Hand-over note, visit to a radiopharmacy centre

They are building a bunker for a cyclotron that has no shielding of its own. They need a motor-driven plug door that rolls on rails into the wall and shields the doorway. We expect to sell 12 a year. It is a premium product: safety and reliability come before price.

Site
- Wall 2,370 mm thick, concrete of 2,350 kg/m³, not yet poured. Pours rise in 1 m lifts.
- Floor recess for the track: up to 250 mm deep.
- Room outside the wall: 5,200 mm deep, 3,000 mm high above the finished floor.
- Crane on site: 3 t. Finished door with everything cast into it: 25 t at most.
- Supply: 400 V three-phase, 900 W.
- Dry, clean indoor air.

Needs
- Shut, it shields like the wall, with no straight path through any gap.
- Allow 2,000 kg for heavier shielding than the first calculation asks for.
- Open, it leaves a doorway at least 1,100 wide and 1,800 high, and a way past of at least 750 mm.
- Trolleys cross the track, so the floor should finish flush.
- Travel at 50 mm/s. Site rule: closing starts within 60 s of the room search and ends within 180 s of it.
- 20 strokes a working day for 15 years.
- Nobody may be crushed or shut in. One fault must not defeat a stop. It must open from inside, in a power cut, and by hand if all power is dead.
- The cyclotron's interlock must know that the door is shut, and must be able to forbid opening.
- Wheels and drive must be serviceable without breaking out concrete.

Our maker is a special-machine builder with cutting, forming, machining, welding and painting in house, and regular suppliers for castings, forgings, heat treatment, plating, plastics, rubber, drives and controls.

---

**What the wall asks of the plug**

The plug must be as deep as the wall, 2,370 mm. A straight-sided block with 15 mm running clearance would leave a 15 mm slot right through. I make three stages of 790 mm, with half-widths of 600, 700 and 800 and heights of 2,000, 2,110 and 2,220. The shoulders overlap the liner's steps by 85 mm at the sides and 95 mm at the top, so no line passes there. The liner's narrowest stage is 1,230 wide and 2,030 high above the floor.

The underside stays flat, 15 mm over the floor. A step there would need a step in the floor, which trolleys can't cross. This leaves a straight slot at floor level. A sill that drops from the shut plug must close it; the model doesn't have one yet.

The lead of the nose's safety edges runs back through the fill in a 20 mm conduit. With straight runs and two tight bends, 1.7 m of its bore would lie in line behind 0.6 m of concrete. So it weaves across the plug in four arcs of about 650 mm radius, and no straight line stays in its 16 mm bore for more than 0.5 m.

**Getting 16 tonnes in with a 3 tonne crane**

Steel of equal mass would be 2,370 × 2,350 / 7,850 = 710 mm thick. It is poor at slowing neutrons, and a block of 1.2 × 2.0 m would weigh 13 t. A precast concrete plug is also far too heavy. So the plug travels as an empty steel shell and is filled on site: 13.7 t of ordinary concrete and 2.6 t of barytes concrete.

The barytes goes in the lowest lift, where the wheel boxes take up depth. Between them 1,605 mm remains, and 1,605 × 3,500 / 2,350 = 2,390 mm of wall by mass. Ordinary concrete there would be 765 mm short.

A 1 m lift presses with 2,350 × 10 N/m², or 23.5 kPa. On the widest free strip of the plug's sides, 430 mm, a 5 mm skin sees 130 N/mm² if its edges are taken as hinged; 3 mm would see 362 and yield. The 5 mm skin could still bulge by almost 5 mm, so the clearance is measured after filling. Ribs of 50 × 50 × 5 angle and 12 mm ties hold the walls together; the most loaded tie, behind 510 × 400 mm of the rear plate, carries 4.8 kN, or 42 N/mm². The wall's pour also presses on the liner: its 6 mm sides see 108 N/mm² on their widest strip, 470 mm. Its ribs, roof stiffeners and braces are still to be worked out.

**Four wheels, one guiding rail**

Fill, shell and running gear come to about 18.5 t. With the 2 t allowance I design for 21 t: 51.5 kN a wheel when shared evenly, 57 kN for the worst on true rails. Twisted rails would load one diagonal pair more; how much, and how level the track must be, is to be worked out.

The wheels are 250 mm in 42CrMo4, hardened and crowned. Flanges on both rails would bind if the 920 mm gauge were out, so only the near wheels have them, with 3 mm of play a side. The bearings sit 100 mm inside the wheels. The axle sees 57 × 0.1 = 5.7 kNm, or 113 N/mm² at 80 mm diameter. The driven axle's middle keyway raises that to about 130, and the chain's pull at peak to about 150. Whether that lasts, with the notches at keyways and pressed seats, needs a fatigue sum. The axle's bend tilts each wheel by about 0.3 degrees, hence the crown.

Rails are 50 mm square C45. Each has one 6,000 mm piece under all wheel travel, so no wheel crosses a joint. The far wheels need no flange grooves. Left open, these would catch trolley wheels and leak under the plug, so the site fills them with mortar to 2 mm below the rail's head, and the far scrapers are flat.

At the bunker end the plug's shoulder runs onto two buffers, on 55 mm blocks in the liner's inner step. On plates at the rails' ends they would stand 60 mm up in the doorway and leave trolleys 800 mm between them. The room's pair still stands like that, its plates painted yellow with black stripes.

**Pushing it at 50 mm/s**

I allow 1.8 % of the weight for rolling, flange rub and level errors: 206 × 0.018 = 3.7 kN. A rack along the track would lie open to dirt in the walkway; driving the rear wheels avoids it. They carry at least 90 kN, and at a friction of 0.15 they grip to 13 kN, above the drive's 11 kN peak.

A 0.55 kW motor gives 3.75 Nm. Through a 185:1 reducer and a 2:1 duplex chain, at 0.7 efficiency, that is 3.75 × 370 × 0.7 / 0.125 = 7,770 N, which I rate as 7.7 kN. Speed is 1,400 / 370 × π × 250 / 60 = 50 mm/s. At peak the reducer gives about 724 Nm against its 820. The chain then also pulls its shaft sideways with 14.8 kN, a load that the supplier must confirm.

The motor stands upright. Laid along the rails it would lengthen the tail by about 300 mm and take that from the 1.2 m in front of the cabinet.

**Power to a moving block**

A cable trench would cross the walkway and collect dirt. A cable chain overhead stays clear: it lies in a folded steel beam that reaches 4,580 mm out from the wall, 2,150 above the floor, and a bent stainless mast brings the cables down to the cabinet on the plug. The price is a long cantilever, so its root plate is welded on 0.15 degrees out of square to let the beam hang level.

**Keeping people safe**

Two light grids fence the plug's flanks. They need mirror columns on the room's back wall. Four safety edges on the nose give 15 mm, and I expect the plug to stop in 9. Stops run on two channels to two contactors and the brake. The plug moves only while its button is held, after 10 s of sounder.

Two shut switches release the beam permit, and a beam-off signal is needed to open. A release button inside overrides key and permit.

In a power cut a 48 V, 9 Ah battery unit (430 Wh) drives the door; I estimate 10 Wh a stroke and plan for ten strokes. With no power at all, a crank on the motor shaft moves the plug 2.1 mm a turn. A 500 mm gap between nose and wall needs 2,810 mm of travel, about 1,300 turns, so this is a last resort.

**Making twelve a year**

At this volume nothing repays a mould or a press tool. Plates are laser cut, covers folded from 2 mm sheet, beams and ribs sawn from stock sections, and structures MAG welded and painted. Only the wheels and small crank pieces are turned. Holes that matter are drilled or tapped after cutting. Bearings, reducer, brake motor, chain, sprockets, cable chain, switches and control units are bought.

**Assembly, and getting the wheels out again**

Track and liner are welded separately and bolted together. The shell is welded on trestles, and the wheel sets roll in from each end. The cabinet goes on, the drive slides in under it from the rear on its base, and covers and mast follow. Then the plug is set on the rails, and posts and beam come last. After testing, the site levels the track, casts it in and fills the plug.

For service, two 10 t jacks with lock nuts in an axle box lift and hold the plug, and its wheel set rolls out along the rails: the front one behind the nose cover, the rear one behind a bolted tray that carries the drive. For the tray, the door stands at least half a metre short of its open buffers, which would block the way. The cover at the bunker end is different: its bolts are cast in, so its buttons come out on their own plate.

**Check against the brief**

- Shielding depth: missed in line with the 15 mm gaps, where only two of the three stages stand in the way. Through the plug's body it is met by mass, except along the 20 mm cable conduit. The conduit, the gaps and the barytes lift need a neutron calculation.
- No straight path: met at sides and top, missed under the plug, where the 15 mm slot and the near rail's grooves run through. The cable to the bunker's buttons also runs straight for 1,560 mm under the floor; its conduit must bend, and belongs in the neutron calculation.
- Extra 2,000 kg: 18.5 + 2 = 20.5 t against 21, which leaves 0.5 t for the sill and the plug's share of the steel behind the gaps; to be worked out once both are designed.
- Doorway: met, 1,230 × 2,030, with 1,197 left beside the stop button at the bunker end.
- Way past: met, 875 mm between the lamp towers and the safety edges.
- Flush floor: missed in places. Grooves 27 mm wide flank the near rail, and the room's buffer plates stand 60 mm up, leaving 800 mm between them.
- Recess: met, 215 mm, or 240 with the levelling screws at full lift.
- Room: met, about 4,650 mm deep at the cable chain's loop and 2,630 high.
- Crane: the empty plug is estimated at 2.2 t, without sill and gap steel; to be weighed with them.
- Finished mass: about 21 t by estimate, or 23 with the allowance. That leaves 2 t for the sill and for the gap steel in plug and wall; to be added up.
- Speed: met, 50 mm/s.
- Closing time: met by the plug alone. A stroke takes 3,380 / 50 + 100 / 8 = 80 s; with 60 s of waiting and 10 s of sounder that is 150 s. The sill must drop in the 30 s left.
- Supply: about 730 W for the motor and 120 W for controls, 850 W, without the brake, battery charging and the losses in inverter and power supply; to be added up, then measured.
- Life: at 250 days a year, 75,000 strokes or 330,000 axle turns; to be tested, the cable chain above all.
- Crushing: missed at the shoulders and the rear. The safety edges guard only the nose; elsewhere people rely on the grids and the held button. What is provided is to be tested.
- Stops, release and interlock: provided, but with one brake and one drive chain. How far the plug rolls if either fails is to be worked out, and the single-fault behaviour tested.
- Power cut and hand opening: missed from inside with all power dead. The battery drive and the crank are provided, but the crank is slow and works only from outside, so a person inside then depends on help.
- Service: met for wheels and drive.
- Air: met; dry air lets rails, wheels and axles stay bare, and most other steel is painted or plated.
- Price: not costed.

**Leaks, stumbles and a way out**

These changes aren't yet in the model below; all of them hold up its release.

- Floor: a shielding sill must drop from the shut plug, as deep as the neutron calculation asks, and lift again even with all power dead; the beam permit must wait until it is down. Rubber strips must fill the near rail's grooves and yield to the flanges, which needs a trial; the near scrapers then get shorter. The room's buffer plates must fold flush or move out of the trolleys' way; the buyer must say where trolleys cross.
- Gaps: steel behind them, in plug and wall, must replace the missing stage: 790 × 2,350 / (7,850 − 2,350) = 338 mm by mass, as it displaces concrete. It adds to the wheel loads, the crane's lift and the finished mass.
- Crushing: shoulders and rear need safety edges too. To be worked out are the ways for their leads through the shielding, and separate inputs, so that the plug never backs towards the person who touched an edge.
- Dead power: a hand drive inside the bunker must free the brake and move the plug; its gearing is to be worked out.

design.py (build123d, millimetres) builds the pieces and their assembly, and ends with product, the parts list, where each made piece names the folder of its shop programs. Its other words: bodies: what moves as one, the first standing still; joins: how the copies of a body hold; joints: a tree, each at 0 in the pose drawn; stops: copies that meet at the end of a range; loops: pins that close a linkage; couples: gears, screws, belts and cables; followers: pushed along until they touch; cables: drawn only; order: each copy with the way it comes from, and how far; show: about six seconds of the product at work; limp: a chain's hinge; yearly: how many are made in a year; spec: the ratings, loads, sizes and flows of such a product; drives: what moves each axis; tools: tool points with their payload; unit: two parts of one bought reducer or screw. Part 1 of 5:

FILE: design.py
"""Rail-mounted shielding plug door for a cyclotron bunker, standing open. x runs along the rails from the liner's mouth, y across from the track's centre."""

import math
from functools import cache

from build123d import *


NEAR, FAR = SIDES = (-1, 1)
STAGES = range(3)  # from the bunker outward
BEND_R = {2: 2, 3: 3, 4: 4, 5: 5, 6: 8}  # inside radius for each sheet thickness
CLEARANCE = {4: 4.5, 5: 5.5, 6: 6.6, 8: 9, 10: 11, 12: 13.5, 16: 16.5, 20: 22}
CLINCH_HOLE, COUNTERSINK = {4: 5.4, 5: 6.4, 6: 8.7}, {6: 13.5, 10: 22.5}  # countersinks for ISO 10642
SETTING = 12  # the travel in the slots by which switches and sensors are set
SHEET = 2  # covers, posts and cabinet

# Plug and wall
STAGE = 790
WALL = 3 * STAGE
OPEN_GAP = 1170
PROUD = 60  # the shut plug stands out of the wall by this: the cables' loop at the mast clears the wall by 19
STROKE = OPEN_GAP + WALL - PROUD
NOSE, REAR = OPEN_GAP, OPEN_GAP + WALL
GAP = 15  # round the shut plug, whose shoulders overlap the liner's steps by 85
PLUG_HALF = (600, 700, 800)
PLUG_H = (2000, 2110, 2220)
TAIL = 445
TAIL_END = REAR + TAIL

# Track
FOOT = (80, 45, 6)
TRACK_CHANNEL = (120, 60, 8)
RAIL, RAIL_R = (50, 50), 3
KERB = (8, 50)
GAUGE = 920
FOOT_TOP = FOOT[1]
TRACK_Z = FOOT_TOP + TRACK_CHANNEL[0] / 2
TRACK_TOP = FOOT_TOP + TRACK_CHANNEL[0]
RAIL_TOP = TRACK_TOP + RAIL[1]
BUFFER_L, BUFFER_D, BUFFER_Z = 20, 40, 250  # at full speed they give 5
BUFFER_BLOCK, BUFFER_STUD_L, STEP_BUFFER = (40, GAP + PROUD - BUFFER_L), 28, (657, 300)  # the bunker's pair, at this y and z in the liner's inner step
TRACK_START, TRACK_END = NOSE - STROKE - BUFFER_L, TAIL_END - SHEET + BUFFER_L
RAIL_Y, KERB_OUT = [s * GAUGE / 2 for s in SIDES], TRACK_CHANNEL[1] - KERB[0] / 2
TRACK_PITCH = 935
TRACK_FOOT_X = [1055 + k * TRACK_PITCH for k in range(4)]
LINER_FOOT_X = [65 - k * 385 for k in range(7)]
FOOT_X = TRACK_FOOT_X + LINER_FOOT_X
STOCK_L = 6000  # the rails are jointed behind the last wheel, the beams and kerbs over a foot under the liner
TRACK_JOINT, RAIL_JOINT = LINER_FOOT_X[5], TRACK_START + STOCK_L
TRACK_L, TRACK_STUB_L, RAIL_STUB_L = TRACK_END - TRACK_JOINT, TRACK_JOINT - TRACK_START, TRACK_END - RAIL_JOINT
TRACK_FOOT_L, LONG_FOOT_L, SHORT_FOOT_L = 1800, 2080, 1880
JACK_Y, JACK_L, ANCHOR_D = 575, 80, 18  # M20 levelling screws, with 25 of lift under their lock nuts; holes for M16 anchors
NUT_PLATE, NUT_PLATE_T = 60, 20
PAD_X, PAD_L, PAD_T = [-105 + k * TRACK_PITCH for k in range(5)], 190, 8
PADS = [(x, y, s) for y in RAIL_Y for s in SIDES for x in PAD_X if x > 0 or s * y < 0]  # none behind the sills
TIE_X, TIE = [45 + k * TRACK_PITCH for k in range(-2, 5)], (60, 4)
TIE_L, VENT_D = GAUGE - 2 * TRACK_CHANNEL[2], 5
END_PLATE_T, END_PLATE_TOP = 15, 275

# Wall liner
UNDER = RAIL_TOP + GAP  # the floor is cast up to the rail heads, which shuts wheels and chain off from below
PLUG_TOP = [UNDER + h for h in PLUG_H]
LINER_T, FLANGE_T, STEP_RIB, STEP_UPSTAND = 6, 10, 60, (30, 6)
LINER_BASE = TRACK_TOP + FLANGE_T
LINER_IN = [half + GAP for half in PLUG_HALF]
LINER_OUT = [half + LINER_T for half in LINER_IN]
LINER_TOP = [top + GAP + LINER_T for top in PLUG_TOP]
LINER_H = [top - LINER_BASE for top in LINER_TOP]
LINER_X = (-WALL, -2 * STAGE - GAP, -STAGE - GAP)
LINER_L = (LINER_X[1] - LINER_T - LINER_X[0], LINER_X[2] - LINER_T - LINER_X[1], -LINER_X[2])
SILL, SILL_OUT, SILL_BOLT_OUT = (120, 50, 6), 95, 28
SILL_X = (-2300, -1690, -865, 100)
SILL_L = [b - a for a, b in zip(SILL_X, SILL_X[1:])]
SILL_BOLTS = ((4, 160), (3, 340), (3, 320))  # count, pitch
CABLE_WAY_D, CABLE_WAY = 30, (55, 890)  # up from the sill into each post
BEARER_WAY_D, BEARER_WAYS = 25, (3, 60)  # cable ways: count, pitch
RIB, RIB_X = (120, 45, 6), (-1950, -1205, -290)
RIB_BOLTS = ((4, 455), (5, 370), (5, 390))  # count, pitch
ROOF_CHANNEL, ROOF_TUBE, ROOF_TUBE_R = (80, 40, 6), (80, 50, 4), 6
STIFFENER_L = [2 * (half + RIB[0]) for half in LINER_OUT]
END_HEAD, MOUTH_HEAD = (150, 50, 6), (75, 45, 6)
END_HALF, MOUTH_HALF, JAMB_LIP = 825, 1020, 45
CONDUIT, CONDUIT_L, CONDUIT_X, CONDUIT_Z = (50, 3), 60, -1175, 2322
END_COVER_Y, END_COVER_W, END_COVER_L, END_COVER_H, END_COVER_SLOPE = -717, 176, 215, 1560, 115
END_BOLT_Y, END_BOLT_Z, STRAP_W, STRAP_T = -760, (390, 1565), 40, 8
PLINTH, PLINTH_L = (50, 50, 4), END_COVER_L + LINER_T - JAMB_LIP
RELEASE_Z, RELEASE_PLATE, RELEASE_OPENING, RELEASE_PITCH = 1300, (100, 240), (45, 185), 70  # the station inside the bunker
RELEASE_SCREWS = [(a * 38, b * 105) for a in SIDES for b in SIDES]

# Posts
POST_W, POST_D, POST_H, POST_Z, POST_LIP = 196, 115, 2035, 225, 30
POST_FOOT, POST_FOOT_R = (100, 180, 5), 8  # the covers end above the finished floor, and only this foot is cast in
POST_Y, POST_TOP = MOUTH_HALF - POST_W / 2, POST_Z + POST_H
POST_BOLT_Z = (400, 1100, 1800)
POST_SCREWS = [(y, z) for y in (-45, 45) for z in (POST_Z + 18, POST_TOP - 18)]
POST_RAIL_Z, POST_RAIL_L, RAIL_SCREW_INSET, TERMINALS_Z = 1985, 300, 20, 2020
GLANDS = {NEAR: [(24, -22), (24, 22), (24, 66), (57, -66), (57, -22), (57, 66), (90, -66), (90, -22), (90, 22), (90, 66)], FAR: [(32, -66), (60, 50)]}
INTERLOCK = (24, -66)  # the socket for the cyclotron's interlock, among the near post's glands
SUPPLY_SWITCH = (60, 1400)  # in the far post's outer side
CURTAIN_X, CURTAIN_Y, CURTAIN_Z, CURTAIN, CURTAIN_CAP_H = 150, 850, 270, (50, 36, 1770), 20
CURTAIN_BRACKET_Z, CURTAIN_BRACKET_T, CURTAIN_SCREW_DZ = (335, 2015), 3, 17
TOWER_Z, TOWER_OUT, TOWER_D, TOWER_BASE_H, LENS_H, RING_H = 1745, 105, 80, 132, 53, 12
SENSOR_Z, SENSOR_W, SENSOR_SLANT, SENSOR_WINDOWS = 2205, 70, 18, [(170, 2205), (156, 2160), (142, 2115)]
STATION_W, STATION_H, STATION_Z, BUTTON_HOLE, LAMP_HOLE = 100, 275, 1517, 22.5, 12.5  # IEC 60947-5-1 mounting hole
OPEN_BUTTON_Z, KEY_Z, LAMP_Z, CLOSE_BUTTON_Z, STOP_BUTTON_Z = 1617, 1562, (1526, 1500), 1466, 1415
EARTH_POST_Y, EARTH_POST_Z = POST_Y - 30, 1640  # a stud in each cover
AMBER_W, AMBER_H, AMBER_T, AMBER_Y, AMBER_Z = 140, 247, 3, 942, (492, 742)
AMBER_SLEEVE_D, AMBER_SLEEVE_BORE, AMBER_SLEEVE_L, AMBER_HOLE = 6, 4.3, 3.2, 6.3  # the screws tighten on steel sleeves, and the acrylic floats under their heads
AMBER_SCREWS = [(a * (AMBER_W / 2 - 10), b * (AMBER_H / 2 - 10)) for a in SIDES for b in SIDES]

# Cable beam, switches and cable chain
BEAM_Y, BEAM_Z, BEAM_W, BEAM_H, BEAM_T, BEAM_END = -905, 2370, 130, 100, 3, 4580
BEAM_FLOOR, BEAM_INNER = BEAM_Z + BEAM_T, BEAM_Y + BEAM_W / 2
LID_END = 2450  # a lid closes the beam up to the cable chain
BEAM_WAY_X, BEAM_WAY_D = 70, 76  # for the cables, through floor and lid
ROOT_T, ROOT_BOLTS = 10, [(y, z) for y in (-990, -890) for z in (2392, 2450)]
ROOT_PAD, ROOT_PAD_Z = (183, 160, 20), 2306
ROOT_PAD_Y = -LINER_OUT[2] - ROOT_PAD[0]
ROOT_SHELF, ROOT_SHELF_T, ROOT_SHELF_WAY_D = (180, 150), 6, 90
SPLICE_X, SPLICE_L, SPLICE_T = 3010, 340, 4
SPLICE_BOLTS = [(SPLICE_X + dx, BEAM_Z + dz) for dx in (-148, -68, 68, 148) for dz in (22, 82)]
CAM_TOP, CAM_FLAT, CAM_RAMP, CAM_ANGLE, CAM_W, CAM_Y, CAM_T = 2472, (65, 425), 30, 25, 94, -768, 4
CAM_ARM_Z, CAM_BOLT_Y, CAM_BOLT_Z = 2335, -738, (2360, 2420)
SWITCH_X, SWITCH_Y, SWITCH_Z, SWITCH_PRESS, SWITCH_TRAVEL = PROUD + CAM_FLAT[0] + 7, (-795, -741), 2509, 4, 6
SHELF_Y, SHELF_W, SHELF_T, SHELF_BOLT_Y, SHELF_BOLT_Z = -771, 164, 4, (-831, -711), 2531
OPEN_SWITCH_X, OPEN_SWITCH_SCREWS = REAR + CAM_FLAT[1] - 7, [(-42, 10), (22, 10)]
SWITCH_PLATE_X, SWITCH_PLATE_T, SWITCH_SPACER, SWITCH_SPACER_L = OPEN_SWITCH_X - 10, 4, (20, 20), 84
CREEP = 100  # the last of each stroke, at 8 mm/s
PROBE_X = (PROUD + CAM_FLAT[0] + CREEP, REAR + CAM_FLAT[1] - CREEP)  # inductive sensors over the cam: creep to shut, creep to open
PROBE_Z, PROBE, PROBE_OUT, PROBE_SCREW_DX, PROBE_BRACKET_T = CAM_TOP + 4, (50, 28, 12), 42, 18, 3
BRACKET_Z, BRACKET_BOLT_Z, BRACKET_BOLT_DX = 2400, 2425, 20
BRACKET_BOLT_X = [x + s * BRACKET_BOLT_DX for x in (*PROBE_X, SWITCH_PLATE_X) for s in SIDES]
EARTH_HEAD, LUG_T, TOOTHED_T = (-960, SHELF_BOLT_Z), 1, 0.7
LINK_PITCH, LINK_R, LINK_HALF, LINK_T, LINK_PLAY, PIVOT_D = 45, 25, 35, 4, 0.4, 20
LINKS, BEND_LINKS, LINK_SWING = 68, 7, 30
CHAIN_START, CHAIN_END = (2620, BEAM_FLOOR + LINK_R + LINK_PLAY), (REAR + 115, 2757)
CHAIN_SCREW_DX, CHAIN_SCREW_DY, CHAIN_BLOCK_T = 39, 18, 13

# Plug shell
SKIN, PLATE, REAR_T, FLOOR_T, BOX_TOP_T = 5, 10, 8, 12, 15
DECK = UNDER + FLOOR_T
INSIDE = [half - SKIN for half in PLUG_HALF]
CEILING = [top - SKIN for top in PLUG_TOP]
STAGE_X = [NOSE + k * STAGE for k in STAGES]
SEAM_X, SEAM_Z, SEAM = 335, 542, 4
NOSE_SCREW_X, NOSE_SCREW_Z = 290, (280, 490)
CHASSIS = (200, 75, 8)
INNER_RIB, INNER_RIB_X, END_RIB_Y = (50, 50, 5), (NOSE + SEAM_X - 25, 2330, 3120), (-230, 170)
ROD_D, ROD_ON_RIB, CROSS_ROD_Z, LONG_ROD_Z = 12, 30, range(700, 2000, 400), range(800, 2100, 400)
BULKHEAD_RIM, BULKHEAD_BAR_Z = 60, (1000, 1800)
LID, LID_PLAY, LEDGE, LEDGE_T, LID_SCREW = 500, 3, 30, 8, 234
LID_X, LID_LIFT = [x + STAGE / 2 for x in STAGE_X], 150  # two of a lid's own screws go into its tapped holes to lift it
SOCKET, SOCKET_L, SOCKET_THREAD_L = (50, 50), 80, 45  # for M24 eyes that lift the empty plug
SOCKETS = {1: (STAGE_X[1] + SKIN + SOCKET[0] / 2, INSIDE[1] - SOCKET[1] / 2),
           2: (REAR - REAR_T - SOCKET[0] / 2, INSIDE[2] - SOCKET[1] / 2)}  # in the corners, clear of the shoulders

# Safety edges on the nose
EDGE_W, EDGE_H, EDGE_RAIL_H, EDGE_FLANGE, EDGE_FLANGE_T, EDGE_SCREW_OUT = 25, 35, 12, 30, 3.5, 22  # they give 15; the plug stops in 9
EDGE_Y, UPRIGHT_EDGE_Z, UPRIGHT_EDGE_L, CROSS_EDGE_Z = 515, 555, 1600, (300, 2180)
CROSS_EDGE_L = 2 * EDGE_Y + EDGE_W
EDGE_SCREWS = {UPRIGHT_EDGE_L: (5, 380), CROSS_EDGE_L: (3, 450)}  # count, pitch
EDGE_SLOT_TRAVEL = 4.5  # a rail's middle hole locates it; the others are slots 5.5 x 10
DUCT, DUCT_TURN, DUCT_REAR_Y = (20, 2), (2450, -500), 100  # for their lead; it weaves across the plug in arcs, since a straight run would leak

# Running gear
WHEEL_D, WHEEL_W, FLANGE_D, TREAD_W, WHEEL_CHAMFER, BORE_CHAMFER, FLANGE_ROOT_R = 250, 82, 274, RAIL[0] + 6, 2, 1, 2
CROWN_R, FLANK_TAPER = 1500, 2  # the crown keeps the load off the rail's edge when the axle bends by its 0.3 degrees
AXLE_X, AXLE_Z = (1365, 3340), RAIL_TOP + WHEEL_D / 2
BORE, AXLE_D, WHEEL_BORE, AXLE_CHAMFER = 80, 79.95, 79.88, 0.5  # h9 for the bearings' adapter sleeves; the wheels are shrunk on
AXLE_L = GAUGE + WHEEL_W - 2  # it ends inside the hubs, so that the caps bear on the wheels
KEY, KEY_SEAT, HUB_KEYWAY, KEYWAY_R = (22, 14, 70), 31, 45.4, 0.5  # DIN 6885 A; seat and keyway from the axis
BEARING_Y, BEARING_H, BEARING_BASE, BEARING_BOLT, SLEEVE_D, SLEEVE_OUT, SLEEVE_GRIP = 360, 100, (345, 100, 35), 145, 110, 51, 0.04
SPACER_D, SPACER_BORE, SPACER_L = 100, 80.5, (GAUGE - WHEEL_W) // 2 - BEARING_Y - SLEEVE_OUT
CAP_D, CAP_T, CAP_BOLT, CAP_THREAD_L = 110, 10, 22, 27
SHIM_T, STOOL, STOOL_L, STOOL_R = 2, (100, 100, 10), 350, 15
STOOL_Z = AXLE_Z + BEARING_H + SHIM_T
BOX_TOP = STOOL_Z + STOOL[1]
DUCT_Z = BOX_TOP + BOX_TOP_T + DUCT[0] / 2  # the conduit lies on both axle boxes
FRONT_WALL_X, REAR_WALL_X, REAR_BOX_HALF = AXLE_X[0] + STOOL_L / 2, AXLE_X[1] - STOOL_L / 2, 560
CHASSIS_L = REAR_WALL_X - FRONT_WALL_X - 2 * PLATE
CHEEK_Y, BAR_CHEEK_Y, BAR_CHEEK_T, FRONT_BAR, BAR_Z = INSIDE[0] - PLATE / 2, 540, 20, (30, 70), UNDER + 5
BAR_SCREW_Z, BAR_THREAD_L = (BAR_Z + 17, BAR_Z + 53), 19
FRONT_BAR_HALF, BAR_BACK = INSIDE[0] - BEND_R[SKIN], NOSE + SKIN + FRONT_BAR[0]
SCRAPER_T, SCRAPER_SCREW_DY, SCRAPER_SCREW_Z = 15, 25, 280
LIFT_PAD_D, LIFT_PAD_T, LIFT_PAD_Y, LIFT_PAD_X = 80, 10, 200, (FRONT_WALL_X - 65, REAR_WALL_X + 65)  # for two 10 t jacks in each box
BOX_OPENING_HALF, BOX_OPENING_TOP = 528, 497  # the driven wheel set rolls out through it, along the rails
BOX_COVER_HALF, BOX_COVER_TOP, BOX_COVER_T, TRAY_PLAY = 575, 545, 12, 2
BOX_COVER_BOLTS = [(s * 546, z) for s in SIDES for z in (340, 430)] + [(y, 517) for y in (-480, -240, 0, 240, 480)]
TRAY_X = REAR + BOX_COVER_T

# Drive
CHAIN_PITCH, ROLLER_D, ROW_PITCH, TOOTH_W, CHAIN_LINKS = 19.05, 12.07, 19.46, 10.8, 66  # ISO 606 12B-2
BIG_TEETH, SMALL_TEETH, REDUCTION, BIG_SCREW, SMALL_SCREW = 32, 16, 185, 38, -33
DRIVE_X, DRIVE_Y, CHAIN_Y, BIG_HUB_Y, SMALL_HUB_Y = AXLE_X[1] + 397, -130, 10, 30, -5
BASE, BASE_T, BASE_X, BASE_Y = (330, 500), 15, 3750, -90
BASE_TOP = DECK + BASE_T
CHAIN_NOTCH = (65, 50)  # in the base's front edge, for the sag of the chain's slack run
BASE_BOLTS = [(BASE_X + a * 100, BASE_Y + b * 185) for a in SIDES for b in SIDES]
REDUCER_BOLTS, REDUCER_FOOT_T = [(a * 85, b * 95) for a in SIDES for b in SIDES], 20
OUTPUT_D, OUTPUT_KEY, OUTPUT_KEY_SEAT = 40, (12, 8, 70), 15  # DIN 6885 A
MOTOR_UP, MOTOR_FLANGE, MOTOR_FLANGE_T, MOTOR_PCD, MOTOR_SPIGOT, MOTOR_SHAFT = 232, 200, 12, 165, 130, 19  # IEC 80 B5
MOTOR_Z = AXLE_Z + MOTOR_UP
INPUT_BORE = MOTOR_SHAFT + 0.04  # F7: the motor's shaft slides in by hand, and its key drives
INPUT_BEARING_D, INPUT_BEARING_Z, INPUT_BEARING_W, INPUT_PLAY = 62, 170, 14, 0.05  # locates the reducer's input both ways; drawn as one with it
MOTOR_BOLTS = [(a * MOTOR_PCD / math.sqrt(8), b * MOTOR_PCD / math.sqrt(8)) for a in SIDES for b in SIDES]
LUG, LUG_H, PUSH_L, PUSH_Y = (20, 40), 50, 80, [BASE_Y + s * 225 for s in SIDES]  # two screws push the base back to tension the chain
LUG_X = BASE_X - BASE[0] / 2
GUARD_X, GUARD_L, GUARD_Y, GUARD_H, GUARD_SCREW_X, GUARD_SCREW_Y = TRAY_X + 8, 250, 40, 195, (3695, 3785), 56
CRANK_D, CRANK_R, CRANK_SHANK, CRANK_THROW, CRANK_END, CRANK_Y, CRANK_Z = 16, 32, 570, 120, 64, 768, 640  # the grip passes the plug at 70
GRIP_D, GRIP_L, GRIP_COLLAR, GRIP_STUD_L = 25, 100, 4, 12
SQUARE, CRANK_SQUARE, CRANK_PILOT, CRANK_SOCKET_D, CRANK_SOCKET_L, CRANK_MOUTH = 13, 13.5, 14, 35, 21, 32
CRANK_NECK_D, CRANK_RIM_L = 23, 3  # once its rim has left the guide tube, the socket can swing aside to the motor's shaft
CRANK_NECK_L = CRANK_SOCKET_L - CRANK_RIM_L - (CRANK_SOCKET_D - CRANK_NECK_D) / 2
COLLAR_D, COLLAR_L, COLLAR_CHAMFER, COLLAR_UP = 39.5, 30, 2, 495  # the collar runs in the bush while the socket is on the motor
BUSH_BORE, BUSH_D, BUSH_L = 40, 44, 30  # ISO 4379; the guide tube's raw bore leaves a bond line of 0.15 round it
CRANK_CLIP_Z = (CRANK_Z + 100, CRANK_Z + COLLAR_UP - 10)  # outside the covers, on the far side
BRAKE_LEVER, BRAKE_PAD_TOP, BRAKE_SCREW_L = 110, 238, 110  # the crank also turns the screw that holds the brake's lever down

# Lower housing and cabinet
HOUSING_HALF, HOUSING_TOP, HOUSING_TOP_T, HOUSING_CHEEK_T, REAR_COVER_RETURN = 740, 897, 4, 6, 38
HOUSING_IN, HOUSING_RIM = HOUSING_HALF - SHEET - HOUSING_CHEEK_T, HOUSING_TOP - HOUSING_TOP_T
HOUSING_ANGLE, ON_ANGLE, TAIL_RIB, TAIL_BAR = (40, 40, 6), 24, (10, 70), (15, 70)
TAIL_BAR_OUT = HOUSING_IN - TRAY_PLAY
TAIL_BAR_L, CORNER_ANGLE_L = TAIL_BAR_OUT - 390, HOUSING_IN - 260  # between them the drive slides out
ANGLE_X = (REAR + ON_ANGLE, TAIL_END - SHEET - ON_ANGLE)
SIDE_SCREWS = [(x, z) for x in (24, 392) for z in (308, 775)]
TOP_SCREW_Y, CABINET_BOLT_Y = (-700, -620, 620, 700), (-400, 400)
REAR_SCREW_Y, REAR_SCREW_Z = TOP_SCREW_Y[1:3], (DECK + TAIL_BAR[1] / 2, HOUSING_RIM - ON_ANGLE)
BUFFER_NOTCH = (2 * TRACK_CHANNEL[1] + 10, END_PLATE_TOP + 4 - UNDER)  # the rear cover comes off over the buffers and their plates
BACKUP, BACKUP_Y, BACKUP_Z, BACKUP_EAR_T = (330, 240, 170), 400, 700, 3  # width, height, depth
BACKUP_SCREWS = [(a * (BACKUP[0] / 2 + 12), b * 90) for a in SIDES for b in SIDES]
VENT, VENT_ROWS, VENT_PITCH, VENT_Z = (90, 6), 5, (110, 18), (400, 760)  # behind the motor
CABINET_HALF, CABINET_TOP, CABINET_L, DOOR_RETURN, CABINET_LIP = 450, 1410, 410, 32, 32
DOOR_SCREW_Y, DOOR_SCREW_IN = (-400, 400), 19
CABINET_GLANDS = [(3890, y) for y in range(-70, 201, 45)]
GUIDE, GUIDE_PLAY, GUIDE_BACK = (48.3, 2), 0.5, 6  # the crank's tube stands back, since the motor moves back with the chain's take-up
GUIDES = CRANK_GUIDE, BRAKE_GUIDE = (DRIVE_X + GUIDE_BACK, DRIVE_Y), (DRIVE_X, DRIVE_Y - BRAKE_LEVER)  # over the motor's shaft and the brake screw
HATCH_SENSOR, BOSS, BOSS_T = (DRIVE_X + 90, DRIVE_Y), 30, 6  # cuts the drive while the hatch is off for the crank
MAIN_SWITCH = (3850, 1250)  # on the far side
GUIDE_L = CABINET_TOP - HOUSING_TOP - GUIDE_PLAY
HATCH, HATCH_T, HATCH_SCREWS = (270, 300), 3, [(113, -100), (113, 100)]
HANDLE_D, HANDLE_SPAN, HANDLE_H, HANDLE_R = 8, 75, 36, 12
PANEL, PANEL_T, PANEL_Z, STANDOFF_L = (840, 430), 3, 1155, 12
PANEL_SCREWS = [(a * 400, PANEL_Z + b * 200) for a in SIDES for b in SIDES]
PANEL_FACE, PANEL_RAIL_Z, PANEL_RAIL_L = REAR + STANDOFF_L + PANEL_T, (1270, 1070), 760
EARTH_PANEL, EARTH_PLUG, EARTH_DOOR = (330, 965), (-10, 640), (-330, 1000)
GEAR = {  # width, height, depth, rail, place along it
    "Breakers": (90, 85, 70, 0, -240), "Power supply": (55, 125, 115, 0, -140), "Fuses": (55, 85, 70, 0, -60), "Controller": (110, 100, 75, 0, 60),
    "Safety controller": (135, 100, 120, 0, 230), "Terminals": (160, 60, 48, 1, -260), "Contactor": (45, 85, 95, 1, -70), "Brake relay": (22, 90, 80, 1, 40),
    "Inverter": (72, 145, 140, 1, 150)}
CONTACTORS, POST_TERMINALS, POST_MODULE = (0, 50), (160, 60, 48), (68, 90, 60)
POST_MODULE_Z = TERMINALS_Z - (POST_TERMINALS[0] + POST_MODULE[0]) / 2 - 2

# Mast
MAST, MAST_R, MAST_Y, MAST_Z, MAST_TOP, MAST_ARM_END = (50, 3), 100, -650, 1350, 2820, -965
CLIP_GAP, CLIP_FLOOR, MAST_CLIP_Z, MAST_BAND_Z, MAST_HOLE_D = 13, 5, (1480, 1885, 2415), 2705, 25
MAST_X = REAR + CLIP_GAP + MAST[0] / 2
MAST_FLANGE, MAST_FLANGE_T, MAST_FLANGE_SCREWS = 70, 8, [(-25, -25), (25, -25)]
HANGER_T, HANGER_HALF, HANGER_TOP = 3, 40, -10
CLAMP_W, CLAMP_T, CLAMP_SLIT, CLAMP_EAR = 25, 3, 2, 37

WAYS = {"+X": (1, 0, 0), "-X": (-1, 0, 0), "+Y": (0, 1, 0), "-Y": (0, -1, 0), "+Z": (0, 0, 1), "-Z": (0, 0, -1)}
OUT = {NEAR: "-Y", FAR: "+Y"}
ON_X, ON_Y, ON_Z = (Align.MIN, Align.CENTER), (Align.CENTER, Align.MIN), (Align.CENTER, Align.CENTER, Align.MIN)
CORNER = (Align.MIN, Align.MIN)


def at(x, y, z, z_way="+Z", y_way=None):
    """A place: the piece's origin, and the ways in which its z and its y point."""
    z_dir = Vector(WAYS[z_way])
    y_dir = Vector(WAYS[y_way or ("+Y" if "Z" in z_way else "+Z")])
    return Location(Plane((x, y, z), x_dir=y_dir.cross(z_dir), z_dir=z_dir))


def spaced(count, pitch, middle):
    return [middle + (k - (count - 1) / 2) * pitch for k in range(count)]


def holes(plane, d, points, depth=None):
    """Holes square to a plane, in the part that is being built."""
    with Locations(plane), Locations(*points):
        Hole(d / 2, depth)


def slots(plane, d, points, rotation=90, travel=SETTING):
    """Setting slots through the part that is being built; upright, or level at a rotation of 0."""
    with BuildSketch(plane, mode=Mode.PRIVATE) as outline:
        with Locations(*points):
            SlotCenterToCenter(travel, d, rotation=rotation)
    extrude(outline.sketch, 10, both=True, mode=Mode.SUBTRACT)


def both_sides(half_outline):
    """An outline that is symmetric about its first axis, from one half."""
    return [(x, -y) for x, y in half_outline] + half_outline[::-1]


def folded(plane, t, *corners):
    """The section of a folded sheet, which lies to the left of the line through the corners."""
    points = [Vector(*corner) for corner in corners]
    lefts = [Vector(0, 0, 1).cross(b - a).normalized() for a, b in zip(points, points[1:])]
    across = [p + (m + n) * (t / (1 + m.dot(n))) for p, m, n in zip(points, lefts[:1] + lefts, lefts + lefts[-1:])]
    with BuildSketch(plane) as section:
        Polygon(*points, *reversed(across), align=None)
        for p, q, m, n in zip(points[1:], across[1:], lefts, lefts[1:]):
            outer, inner = (p, q) if m.cross(n).Z > 0 else (q, p)
            fillet(section.vertices().sort_by_distance(outer)[0], BEND_R[t] + t)
            fillet(section.vertices().sort_by_distance(inner)[0], BEND_R[t])
    return section.sketch


def channel(w, h, wall):
    with BuildSketch() as section:
        Rectangle(w, h, align=ON_Y)
        with Locations((0, wall)):
            Rectangle(w - 2 * wall, h, align=ON_Y, mode=Mode.SUBTRACT)
    return section.sketch


def angle(w, h, wall):
    with BuildSketch() as section:
        Rectangle(w, wall, align=CORNER)
        Rectangle(wall, h, align=CORNER)
    return section.sketch


def hollow(w, h, wall, r):
    with BuildSketch() as section:
        RectangleRounded(w, h, r)
        RectangleRounded(w - 2 * wall, h - 2 * wall, r - wall, mode=Mode.SUBTRACT)
    return section.sketch


def tube(d, wall, plane=Plane.XY):
    with BuildSketch(plane) as section:
        Circle(d / 2)
        Circle(d / 2 - wall, mode=Mode.SUBTRACT)
    return section.sketch


def flat(w, h, plane=Plane.XY, align=Align.CENTER):
    with BuildSketch(plane) as section:
        Rectangle(w, h, align=align)
    return section.sketch


def hexagon(across_flats):
    with BuildSketch() as section:
        RegularPolygon(across_flats / 2, 6, major_radius=False)
    return section.sketch


def disc(d, z0, z1, mode=Mode.ADD):
    """A round step on the z axis of the part that is being built."""
    with Locations((0, 0, z0)):
        Cylinder(d / 2, z1 - z0, align=ON_Z, mode=mode)


def block(x0, x1, y0, y1, z0, z1, mode=Mode.ADD):
    """A block between six faces, in the part that is being built."""
    with Locations(((x0 + x1) / 2, (y0 + y1) / 2, (z0 + z1) / 2)):
        Box(abs(x1 - x0), abs(y1 - y0), abs(z1 - z0), mode=mode)


# ---------------------------------------------------------------- Track

def make_foot(length, anchor_inset):
    with BuildPart() as foot:
        extrude(channel(*FOOT), length)
        holes(Plane.XZ, CLEARANCE[20], [(0, length / 2 + s * JACK_Y) for s in SIDES])
        holes(Plane.XZ, ANCHOR_D, [(0, anchor_inset), (0, length - anchor_inset)])
    return foot.part


@cache
def make_track_foot():
    return make_foot(TRACK_FOOT_L, 110)


@cache
def make_long_foot():
    return make_foot(LONG_FOOT_L, 35)


@cache
def make_short_foot():
    return make_foot(SHORT_FOOT_L, 35)


@cache
def make_nut_plate():
    with BuildPart() as plate:
        extrude(flat(NUT_PLATE, NUT_PLATE), NUT_PLATE_T)
        Hole(20 / 2)
    return plate.part


@cache
def make_track_channel(length):
    with BuildPart() as beam:
        extrude(channel(*TRACK_CHANNEL), length)
    return beam.part


@cache
def make_rail(length):
    with BuildPart() as rail:
        with BuildSketch():
            RectangleRounded(*RAIL, RAIL_R)
        extrude(amount=length)
    return rail.part


@cache
def make_kerb(length):
    """Keeps the floor's screed out of the flange groove."""
    with BuildPart() as kerb:
        extrude(flat(*KERB), length)
    return kerb.part


@cache
def make_weld_pad():
    """Left bare, for the floor's reinforcement to be welded to."""
    with BuildPart() as pad:
        extrude(flat(PAD_L, TRACK_CHANNEL[0] - 2 * TRACK_CHANNEL[2], Plane.XZ), PAD_T / 2, both=True)
    return pad.part


@cache
def make_gauge_tie():
    with BuildPart() as tie:
        extrude(tube(*TIE), TIE_L)
        holes(Plane.XZ.offset(TIE[0] / 2), VENT_D, [(0, TIE_L / 2)], TIE[0] / 2)
    return tie.part


@cache
def make_end_plate():
    with BuildPart() as plate:
        with BuildSketch(Plane.YZ) as outline:
            Rectangle(2 * TRACK_CHANNEL[1], END_PLATE_TOP - FOOT_TOP, align=ON_Y)
            chamfer(outline.vertices().group_by(Axis.Y)[-1], 30)
        extrude(amount=END_PLATE_T)
        holes(Plane.YZ, CLEARANCE[10], [(0, BUFFER_Z - FOOT_TOP)])
    return plate.part


@cache
def make_low_end_plate():
    """At the bunker end, flush with the floor."""
    with BuildPart() as plate:
        extrude(flat(2 * TRACK_CHANNEL[1], RAIL_TOP - FOOT_TOP, Plane.YZ, ON_Y), END_PLATE_T)
    return plate.part


# ---------------------------------------------------------------- Wall liner

def sill_bolts(stage):
    """x of the bolts, and their distance from the track's centre."""
    return [(x, LINER_OUT[stage] + SILL_OUT + SILL_BOLT_OUT) for x in spaced(*SILL_BOLTS[stage], SILL_X[stage] + SILL_L[stage] / 2)]


def brace_points(stage):
    """x and z of the nuts for the braces that hold the liner while the wall is poured."""
    return [(RIB_X[stage] + 75, 375), (RIB_X[stage] + 25, PLUG_TOP[stage] - 575)]


@cache
def make_sill(stage):
    with BuildPart() as sill:
        extrude(channel(*SILL), SILL_L[stage])
        holes(Plane.YZ.offset(SILL[0] / 2), CLEARANCE[12], [(SILL_BOLT_OUT, x - SILL_X[stage]) for x, _ in sill_bolts(stage)], SILL[2])
    return sill.part


@cache
def make_bearer(stage):
    """The sill's inner channel, right under the liner's side."""
    with BuildPart() as bearer:
        extrude(channel(*SILL), SILL_L[stage])
        if stage == 2:
            holes(Plane.XZ, BEARER_WAY_D, [(0, z) for z in spaced(*BEARER_WAYS, SILL_L[stage] / 2)])
    return bearer.part


@cache
def make_base_flange():
    edge = [half + SILL_OUT + SILL[1] for half in LINER_OUT]
    start = -WALL + LINER_T - JAMB_LIP
    with BuildPart() as flange:
        with BuildSketch():
            Polygon((start, LINER_IN[0]), (LINER_X[1], LINER_IN[0]), (LINER_X[1], LINER_IN[1]), (LINER_X[2], LINER_IN[1]), (LINER_X[2], LINER_IN[2]),
                    (SILL_X[3], LINER_IN[2]), (SILL_X[3], MOUTH_HALF), (-JAMB_LIP, MOUTH_HALF), (-JAMB_LIP - 40, edge[2]), (SILL_X[2], edge[2]),
                    (SILL_X[2], edge[1]),
                    (SILL_X[1], edge[1]), (SILL_X[1], edge[0]), (SILL_X[0] + 40, edge[0]), (SILL_X[0] - 40, END_HALF), (start, END_HALF), align=None)
        extrude(amount=FLANGE_T / 2, both=True)
        holes(Plane.XY, CLEARANCE[12], [bolt for stage in STAGES for bolt in sill_bolts(stage)])
        holes(Plane.XY, CABLE_WAY_D, [CABLE_WAY])
    return flange.part


@cache
def make_liner_side(stage):
    with BuildPart() as side:
        extrude(flat(LINER_L[stage], LINER_H[stage], Plane.XZ, CORNER), LINER_T / 2, both=True)
    return side.part


def make_liner_roof(stage):
    with BuildPart() as roof:
        extrude(flat(LINER_L[stage], 2 * LINER_IN[stage], align=ON_X), -LINER_T)
    return roof.part


def make_step_plate(stage):
    """Closes the step from this stage to the next, and stands out as a rib."""
    with BuildPart() as plate:
        with BuildSketch(Plane.YZ):
            Rectangle(2 * (LINER_OUT[stage + 1] + STEP_RIB), LINER_H[stage + 1] + STEP_UPSTAND[stage], align=ON_Y)
            Rectangle(2 * LINER_IN[stage], LINER_H[stage] - LINER_T, align=ON_Y, mode=Mode.SUBTRACT)
        extrude(amount=-LINER_T)
    return plate.part


@cache
def make_buffer_block():
    """Brings a buffer up to the shut plug's shoulder."""
    side, length = BUFFER_BLOCK
    with BuildPart() as stand:
        extrude(flat(side, side), length)
        holes(Plane.XY.offset(length), 10, [(0, 0)], BUFFER_STUD_L + 3)
        holes(Plane.XY.offset(length), 8.5, [(0, 0)], BUFFER_STUD_L + 8)
    return stand.part


@cache
def make_liner_rib(stage):
    with BuildPart() as rib:
        extrude(channel(*RIB), LINER_H[stage])
        holes(Plane.YZ.offset(RIB[0] / 2), CLEARANCE[10], [(RIB[1] / 2, z) for z in spaced(*RIB_BOLTS[stage], LINER_H[stage] / 2)], RIB[2])
    return rib.part


def make_roof_stiffener(stage):
    with BuildPart() as stiffener:
        extrude(channel(*ROOF_CHANNEL), STIFFENER_L[stage])
    return stiffener.part


def make_roof_tube():
    with BuildPart() as stiffener:
        extrude(hollow(*ROOF_TUBE, ROOF_TUBE_R), STIFFENER_L[2])
    return stiffener.part


def jamb_section(side, width):
    corners = [(0, 0), (0, side * width), (-JAMB_LIP, side * width)]
    return folded(Plane.XY, LINER_T, *corners[::side])


def make_end_jamb(side):
    with BuildPart() as jamb:
        extrude(jamb_section(side, END_HALF - LINER_OUT[0]), LINER_H[0])
        if side == NEAR:
            holes(Plane.YZ, CLEARANCE[8], [(END_BOLT_Y + LINER_OUT[0], z - LINER_BASE) for z in END_BOLT_Z])
    return jamb.part


def post_rail_screws():
    return spaced(2, POST_RAIL_L - 2 * RAIL_SCREW_INSET, POST_RAIL_Z)


def make_mouth_jamb(side):
    post = side * (POST_Y - LINER_OUT[2])
    with BuildPart() as jamb:
        extrude(jamb_section(side, MOUTH_HALF - LINER_OUT[2]), LINER_H[2])
        holes(Plane.YZ, 6, [(post, z - LINER_BASE) for z in POST_BOLT_Z])
        holes(Plane.YZ, 5, [(post, z - LINER_BASE) for z in post_rail_screws()])
        if side == NEAR:
            holes(Plane.YZ, CLEARANCE[10], [(y + LINER_OUT[2], z - LINER_BASE) for y, z in ROOT_BOLTS])
    return jamb.part


def make_root_pad():
    """Welded behind the near jamb: it takes the beam's bolts, which stay in reach once the wall is poured"""
    with BuildPart() as pad:
        extrude(flat(*ROOT_PAD[:2], Plane.YZ, CORNER), -ROOT_PAD[2])
        holes(Plane.YZ, 10, [(y - ROOT_PAD_Y, z - ROOT_PAD_Z) for y, z in ROOT_BOLTS])
    return pad.part


def make_end_head():
    with BuildPart() as head:
        extrude(channel(*END_HEAD), 2 * END_HALF)
    return head.part


def make_mouth_head():
    middle = LINER_TOP[2] + MOUTH_HEAD[0] / 2
    with BuildPart() as head:
        extrude(channel(*MOUTH_HEAD), 2 * MOUTH_HALF)
        holes(Plane.XZ, 6, [(SHELF_BOLT_Z - middle, MOUTH_HALF - y) for y in SHELF_BOLT_Y])
        holes(Plane.XZ, 6, [(EARTH_HEAD[1] - middle, MOUTH_HALF - EARTH_HEAD[0])])
    return head.part


def make_conduit_stub():
    with BuildPart() as stub:
        extrude(tube(*CONDUIT), CONDUIT_L)
    return stub.part


def make_plinth():
    with BuildPart() as plinth:
        extrude(angle(*PLINTH), PLINTH_L)
    return plinth.part


def end_cover_slope():
    eaves, bend = END_COVER_H - END_COVER_SLOPE, BEND_R[SHEET] + SHEET
    with BuildSketch(Plane.XZ) as corner:
        Polygon((0, eaves), (bend, eaves), (bend + END_COVER_SLOPE, END_COVER_H), (0, END_COVER_H), align=None)
    return corner.sketch


def make_end_cover():
    half = END_COVER_W / 2
    with BuildPart() as cover:
        extrude(folded(Plane.XY, SHEET, (0, half - SHEET), (0, -half), (END_COVER_L, -half)), END_COVER_H)
        extrude(end_cover_slope(), half, both=True, mode=Mode.SUBTRACT)
    return cover.part


def make_release_plate():
    """Faces the doorway, with the stop, release and search buttons"""
    with BuildPart() as plate:
        with BuildSketch(Plane.XZ):
            RectangleRounded(*RELEASE_PLATE, 4)
        extrude(amount=-SHEET)
        holes(Plane.XZ, BUTTON_HOLE, [(0, z) for z in spaced(3, RELEASE_PITCH, 0)])
        holes(Plane.XZ, CLEARANCE[5], RELEASE_SCREWS)
    return plate.part


def make_end_cover_side():
    """Welded on, since the brake can't fold so deep a channel"""
    station = (END_COVER_L / 2, RELEASE_Z - LINER_BASE)
    with BuildPart() as side:
        extrude(flat(END_COVER_L, END_COVER_H, Plane.XZ, CORNER), SHEET)
        extrude(end_cover_slope(), SHEET, both=True, mode=Mode.SUBTRACT)
        with BuildSketch(Plane.XZ):
            with Locations(station):
                RectangleRounded(*RELEASE_OPENING, 8)
        extrude(amount=SHEET, mode=Mode.SUBTRACT)
        holes(Plane.XZ, CLINCH_HOLE[5], [(station[0] + x, station[1] + z) for x, z in RELEASE_SCREWS])
    return side.part


def make_end_cover_cap():
    knee = BEND_R[SHEET] + SHEET + END_COVER_SLOPE
    with BuildPart() as cap:
        extrude(folded(Plane.XZ, SHEET, (END_COVER_L, 0), (knee, 0), (knee - END_COVER_SLOPE, -END_COVER_SLOPE)), END_COVER_W / 2 - SHEET, both=True)
    return cap.part


@cache
def make_cover_strap():
    """Across the end cover's open back"""
    with BuildPart() as strap:
        extrude(flat(END_COVER_W - 2 * SHEET, STRAP_W, Plane.YZ), -STRAP_T)
        holes(Plane.YZ, 8, [(END_BOLT_Y - END_COVER_Y, 0)])
    return strap.part


# ---------------------------------------------------------------- Posts

def station_holes():
    holes(Plane.YZ, BUTTON_HOLE, [(0, z - POST_Z) for z in (OPEN_BUTTON_Z, KEY_Z, CLOSE_BUTTON_Z, STOP_BUTTON_Z)])
    holes(Plane.YZ, LAMP_HOLE, [(0, z - POST_Z) for z in LAMP_Z])


def curtain_screws():
    return [z + s * CURTAIN_SCREW_DZ for z in CURTAIN_BRACKET_Z for s in SIDES]


def amber_screws(side):
    return [(side * AMBER_Y + y, middle + z) for middle in AMBER_Z for y, z in AMBER_SCREWS]


@cache
def make_post_foot():
    with BuildPart() as foot:
        extrude(hollow(*POST_FOOT, POST_FOOT_R), POST_Z - LINER_BASE)
    return foot.part


def make_post_back(side):
    depth = POST_D - SHEET
    with BuildPart() as back:
        extrude(folded(Plane.XZ, SHEET, (depth, POST_H - POST_LIP), (depth, POST_H), (0, POST_H), (0, 0), (depth, 0), (depth, POST_LIP)), POST_W / 2 - 4,
                both=True)
        holes(Plane.YZ, CLEARANCE[6], [(0, z - POST_Z) for z in POST_BOLT_Z])
        holes(Plane.YZ, CLEARANCE[5], [(0, z - POST_Z) for z in post_rail_screws()])
        holes(Plane.YZ.offset(depth), CLINCH_HOLE[5], [(y, z - POST_Z) for y, z in POST_SCREWS], SHEET)
        holes(Plane.XY.offset(POST_H), CLEARANCE[16], GLANDS[side] + [INTERLOCK] * (side == NEAR), SHEET)
        holes(Plane.XY, CABLE_WAY_D, [(CABLE_WAY[0], side * (CABLE_WAY[1] - POST_Y))], SHEET)
    return back.part


def make_post_cover(side):
    half = POST_W / 2
    with BuildPart() as cover:
        extrude(folded(Plane.XY, SHEET, (1, -half), (POST_D, -half), (POST_D, half), (1, half)), POST_H)
        holes(Plane.YZ, CLEARANCE[5], [(y, z - POST_Z) for y, z in POST_SCREWS])
        holes(Plane.YZ, CLINCH_HOLE[5], [(side * (CURTAIN_Y - POST_Y), z - POST_Z) for z in curtain_screws()])
        holes(Plane.YZ, CLINCH_HOLE[4], [(y - side * POST_Y, z - POST_Z) for y, z in amber_screws(side)])
        holes(Plane.YZ, CLEARANCE[16], [(0, TOWER_Z - POST_Z)])
        holes(Plane.YZ, 6, [(side * (EARTH_POST_Y - POST_Y), EARTH_POST_Z - POST_Z)])
        if side == NEAR:
            holes(Plane.YZ, CLEARANCE[16], [(0, SENSOR_Z - POST_Z)])
            station_holes()
        else:
            holes(Plane.XZ.offset(-half), BUTTON_HOLE, [(SUPPLY_SWITCH[0], SUPPLY_SWITCH[1] - POST_Z)], SHEET)
    return cover.part


def make_station_plate():
    with BuildPart() as plate:
        with BuildSketch(Plane.YZ):
            with Locations((0, STATION_Z - POST_Z)):
                RectangleRounded(STATION_W, STATION_H, 4)
        extrude(amount=SHEET)
        station_holes()
    return plate.part


@cache
def make_amber_plate():
    with BuildPart() as plate:
        with BuildSketch(Plane.YZ):
            RectangleRounded(AMBER_W, AMBER_H, 2)
        extrude(amount=AMBER_T)
        holes(Plane.YZ, AMBER_HOLE, AMBER_SCREWS)
    return plate.part


@cache
def make_curtain_bracket():
    leg = -CURTAIN[1] / 2 - CURTAIN_BRACKET_T
    with BuildPart() as bracket:
        extrude(folded(Plane.XY, CURTAIN_BRACKET_T, (0, 15), (0, leg), (50, leg)), 28, both=True)
        holes(Plane.YZ, CLEARANCE[5], [(0, s * CURTAIN_SCREW_DZ) for s in SIDES])
        holes(Plane.XZ, CLEARANCE[6], [(CURTAIN_X - POST_D, 0)])
    return bracket.part


# ---------------------------------------------------------------- Cable beam

def trough(x0, x1):
    """A length of the beam, from x0, with those of the beam's holes that fall on it."""
    half = BEAM_W / 2
    with BuildPart() as beam:
        extrude(folded(Plane.YZ, BEAM_T, (-half, BEAM_H), (-half, 0), (half, 0), (half, BEAM_H)), x1 - x0)
        holes(Plane.XZ, CLEARANCE[8], [(x - x0, z - BEAM_Z) for x, z in SPLICE_BOLTS if x0 < x < x1])
        holes(Plane.XZ.offset(-half), CLINCH_HOLE[6], [(x - x0, BRACKET_BOLT_Z - BEAM_Z) for x in BRACKET_BOLT_X if x0 < x < x1], BEAM_T)
    return beam.part


def make_root_beam():
    with BuildPart() as beam:
        add(trough(ROOT_T, SPLICE_X - 1))
        holes(Plane.XY, BEAM_WAY_D, [(BEAM_WAY_X - ROOT_T, 0)])
        holes(Plane.XY, CLEARANCE[6], [(CHAIN_START[0] - CHAIN_SCREW_DX - ROOT_T, s * CHAIN_SCREW_DY) for s in SIDES])
    return beam.part


def make_beam_lid():
    with BuildPart() as lid:
        extrude(flat(LID_END - ROOT_T, BEAM_W - 2 * BEAM_T, align=ON_X), -BEAM_T)
        holes(Plane.XY, BEAM_WAY_D, [(BEAM_WAY_X - ROOT_T, 0)])
    return lid.part


def make_end_beam():
    return trough(SPLICE_X + 1, BEAM_END)


def make_root_plate():
    """Welded on 0.15 degrees out of square, so that the beam hangs level under its own weight; drawn square"""
    with BuildPart() as plate:
        with BuildSketch(Plane.YZ):
            with Locations((-15, BEAM_H / 2 - 5)):
                RectangleRounded(180, BEAM_H + 14, 4)
        extrude(amount=ROOT_T)
        holes(Plane.YZ, CLEARANCE[10], [(y - BEAM_Y, z - BEAM_Z) for y, z in ROOT_BOLTS])
    return plate.part


def make_root_shelf():
    with BuildPart() as shelf:
        extrude(flat(*ROOT_SHELF, align=ON_X), -ROOT_SHELF_T)
        holes(Plane.XY, ROOT_SHELF_WAY_D, [(BEAM_WAY_X - ROOT_T, 0)])
    return shelf.part


def make_splice():
    half = BEAM_W / 2 + SPLICE_T
    with BuildPart() as splice:
        extrude(folded(Plane.YZ, SPLICE_T, (-half, BEAM_H), (-half, -SPLICE_T), (half, -SPLICE_T), (half, BEAM_H)), SPLICE_L / 2, both=True)
        holes(Plane.XZ, CLEARANCE[8], [(x - SPLICE_X, z - BEAM_Z) for x, z in SPLICE_BOLTS])
    return splice.part

def make_switch_shelf():
    with BuildPart() as shelf:
        extrude(folded(Plane.XZ, SHELF_T, (0, 37), (0, -SHELF_T), (SWITCH_X + 33, -SHELF_T)), SHELF_W / 2, both=True)
        slots(Plane.YZ, CLEARANCE[6], [(y - SHELF_Y, SHELF_BOLT_Z - SWITCH_Z) for y in SHELF_BOLT_Y])
        slots(Plane.XY, CLEARANCE[16], [(SWITCH_X, y - SHELF_Y) for y in SWITCH_Y], 0)
    return shelf.part


def make_switch_plate():
    with BuildPart() as plate:
        with BuildSketch(Plane.XZ):
            RectangleRounded(90, 178, 3, align=ON_Y)
        extrude(amount=-SWITCH_PLATE_T)
        slots(Plane.XZ, CLEARANCE[6], [(s * BRACKET_BOLT_DX, BRACKET_BOLT_Z - BRACKET_Z) for s in SIDES])
        slots(Plane.XZ, CLEARANCE[5], [(OPEN_SWITCH_X + x - SWITCH_PLATE_X, SWITCH_Z + z - BRACKET_Z) for x, z in OPEN_SWITCH_SCREWS], 0)
    return plate.part


def make_switch_spacer():
    """Brings the open switch over the cam"""
    with BuildPart() as spacer:
        extrude(flat(*SWITCH_SPACER), SWITCH_SPACER_L)
        holes(Plane.YZ, CLEARANCE[5], [(0, SWITCH_SPACER_L / 2 + OPEN_SWITCH_X + x - SWITCH_PLATE_X) for x, _ in OPEN_SWITCH_SCREWS])
    return spacer.part


@cache
def make_sensor_bracket():
    top = PROBE_Z + PROBE[2] + PROBE_BRACKET_T - BRACKET_Z
    with BuildPart() as bracket:
        extrude(folded(Plane.YZ, PROBE_BRACKET_T, (PROBE_OUT + 16, top), (0, top), (0, 0)), 32, both=True)
        slots(Plane.XZ, CLEARANCE[6], [(s * BRACKET_BOLT_DX, BRACKET_BOLT_Z - BRACKET_Z) for s in SIDES])
        holes(Plane.XY, CLEARANCE[4], [(s * PROBE_SCREW_DX, PROBE_OUT) for s in SIDES])
    return bracket.part


# ---------------------------------------------------------------- Plug shell

def make_floor():
    start, end = FRONT_WALL_X + PLATE - NOSE, WALL + TAIL - SHEET
    tail = HOUSING_HALF - SHEET
    with BuildPart() as floor:
        with BuildSketch():
            Polygon(*both_sides([(start, INSIDE[0]), (STAGE, INSIDE[0]), (STAGE, INSIDE[1]), (2 * STAGE, INSIDE[1]), (2 * STAGE, INSIDE[2]), (WALL, INSIDE[2]),
                                 (WALL, tail), (end - 3, tail), (end, tail - 3)]), align=None)
            with Locations((REAR_WALL_X - NOSE, 0)):
                Rectangle(TAIL_END - REAR_WALL_X, 2 * REAR_BOX_HALF, align=ON_X, mode=Mode.SUBTRACT)
        extrude(amount=FLOOR_T)
    return floor.part


def make_tail_floor():
    """With the box cover, the tail ribs and the tail bars it forms a tray, which slides out with the drive on it"""
    with BuildPart() as floor:
        extrude(flat(TAIL - SHEET, 2 * (REAR_BOX_HALF - TRAY_PLAY), align=ON_X), FLOOR_T)
        holes(Plane.XY, 12, [(x - REAR, y) for x, y in BASE_BOLTS])
    return floor.part


def make_box_cover():
    """Shuts the rear axle box; the chain's pull and the buffers' push press it onto the rear plate"""
    with BuildPart() as cover:
        with BuildSketch(Plane.YZ) as outline:
            Rectangle(2 * BOX_COVER_HALF, BOX_COVER_TOP - DECK, align=ON_Y)
            fillet(outline.vertices().group_by(Axis.Y)[-1], 10)
            with Locations((CHAIN_Y, 0)):
                Rectangle(100, 200, align=ON_Y, mode=Mode.SUBTRACT)  # for the drive chain
            with Locations(*[(s * (BEARING_Y - 20), AXLE_Z + 30 - DECK) for s in SIDES]):
                RectangleRounded(130, 140, 30, mode=Mode.SUBTRACT)  # hand holes to the grease nipples
        extrude(amount=BOX_COVER_T)
        holes(Plane.YZ, CLEARANCE[8], [(y, z - DECK) for y, z in BOX_COVER_BOLTS])
        holes(Plane.YZ, CLEARANCE[6], [(y, z - DECK) for y, z in scraper_screws()])
    return cover.part


@cache
def make_chassis_channel():
    with BuildPart() as beam:
        extrude(channel(*CHASSIS), CHASSIS_L)
    return beam.part


def make_front_box_wall():
    with BuildPart() as wall:
        extrude(flat(2 * INSIDE[0], BOX_TOP - UNDER, Plane.YZ, ON_Y), PLATE)
    return wall.part


def make_front_box_top():
    with BuildPart() as top:
        with BuildSketch() as outline:
            Rectangle(FRONT_WALL_X + PLATE - NOSE - SKIN, 2 * INSIDE[0], align=ON_X)
            fillet(outline.vertices().group_by(Axis.X)[0], BEND_R[SKIN])
        extrude(amount=BOX_TOP_T)
    return top.part


@cache
def make_front_cheek():
    with BuildPart() as cheek:
        extrude(flat(FRONT_WALL_X - BAR_BACK, BOX_TOP - BAR_Z, Plane.XZ, CORNER), PLATE / 2, both=True)
        holes(Plane.XZ, 6, [(NOSE + NOSE_SCREW_X - BAR_BACK, z - BAR_Z) for z in NOSE_SCREW_Z])
    return cheek.part


@cache
def make_bar_cheek():
    """Takes the front bar's screws in its edge."""
    with BuildPart() as cheek:
        extrude(flat(FRONT_WALL_X - BAR_BACK, BOX_TOP - BAR_Z, Plane.XZ, CORNER), BAR_CHEEK_T / 2, both=True)
        holes(Plane.YZ, 10, [(0, z - BAR_Z) for z in BAR_SCREW_Z], BAR_THREAD_L)
        holes(Plane.YZ, 8.5, [(0, z - BAR_Z) for z in BAR_SCREW_Z], BAR_THREAD_L + 5)
    return cheek.part


def scraper_screws():
    return [(y + s * SCRAPER_SCREW_DY, SCRAPER_SCREW_Z) for y in RAIL_Y for s in SIDES]


BAR_SCREWS = {6: scraper_screws(), 10: [(s * BAR_CHEEK_Y, z) for s in SIDES for z in BAR_SCREW_Z]}


def make_front_bar():
    """Carries the scrapers behind the nose cover; with it off, the front wheel set comes out forward."""
    with BuildPart() as bar:
        extrude(flat(*FRONT_BAR), 2 * FRONT_BAR_HALF)
        for d, points in BAR_SCREWS.items():
            with Locations(Plane.YZ.offset(FRONT_BAR[0] / 2)), Locations(*[(z - BAR_Z - FRONT_BAR[1] / 2, FRONT_BAR_HALF + y) for y, z in points]):
                CounterSinkHole(CLEARANCE[d] / 2, COUNTERSINK[d] / 2, counter_sink_angle=90)
    return bar.part


def make_rear_box_wall():
    with BuildPart() as wall:
        extrude(flat(2 * (REAR_BOX_HALF + PLATE), BOX_TOP - DECK, Plane.YZ, ON_Y), -PLATE)
    return wall.part


@cache
def make_rear_cheek():
    with BuildPart() as cheek:
        extrude(flat(REAR - REAR_T - REAR_WALL_X, BOX_TOP - DECK, Plane.XZ, CORNER), PLATE / 2, both=True)
    return cheek.part


def make_rear_box_top():
    with BuildPart() as top:
        extrude(flat(REAR - REAR_T - REAR_WALL_X + PLATE, 2 * (REAR_BOX_HALF + PLATE), align=ON_X), BOX_TOP_T)
    return top.part


@cache
def make_stool():
    """Carries one bearing under an axle box's top."""
    with BuildPart() as stool:
        extrude(hollow(*STOOL, STOOL_R), STOOL_L)
        holes(Plane.XZ.offset(STOOL[1] / 2), CLEARANCE[20], [(0, STOOL_L / 2 + s * BEARING_BOLT) for s in SIDES], STOOL[2])
    return stool.part


@cache
def make_jacking_pad():
    with BuildPart() as pad:
        disc(LIFT_PAD_D, -LIFT_PAD_T, 0)
    return pad.part


def edge_screws(length):
    return spaced(*EDGE_SCREWS[length], length / 2)


UPRIGHT_EDGE_SCREWS = [(s * (EDGE_Y - EDGE_SCREW_OUT), UPRIGHT_EDGE_Z + z) for s in SIDES for z in edge_screws(UPRIGHT_EDGE_L)]
FOOT_EDGE_SCREWS, HEAD_EDGE_SCREWS = [[(y - CROSS_EDGE_L / 2, z + EDGE_SCREW_OUT) for y in edge_screws(CROSS_EDGE_L)] for z in CROSS_EDGE_Z]


def nose_section():
    half, length = PLUG_HALF[0], SEAM_X - SEAM / 2
    return folded(Plane.XY, SKIN, (length, half), (0, half), (0, -half), (length, -half))
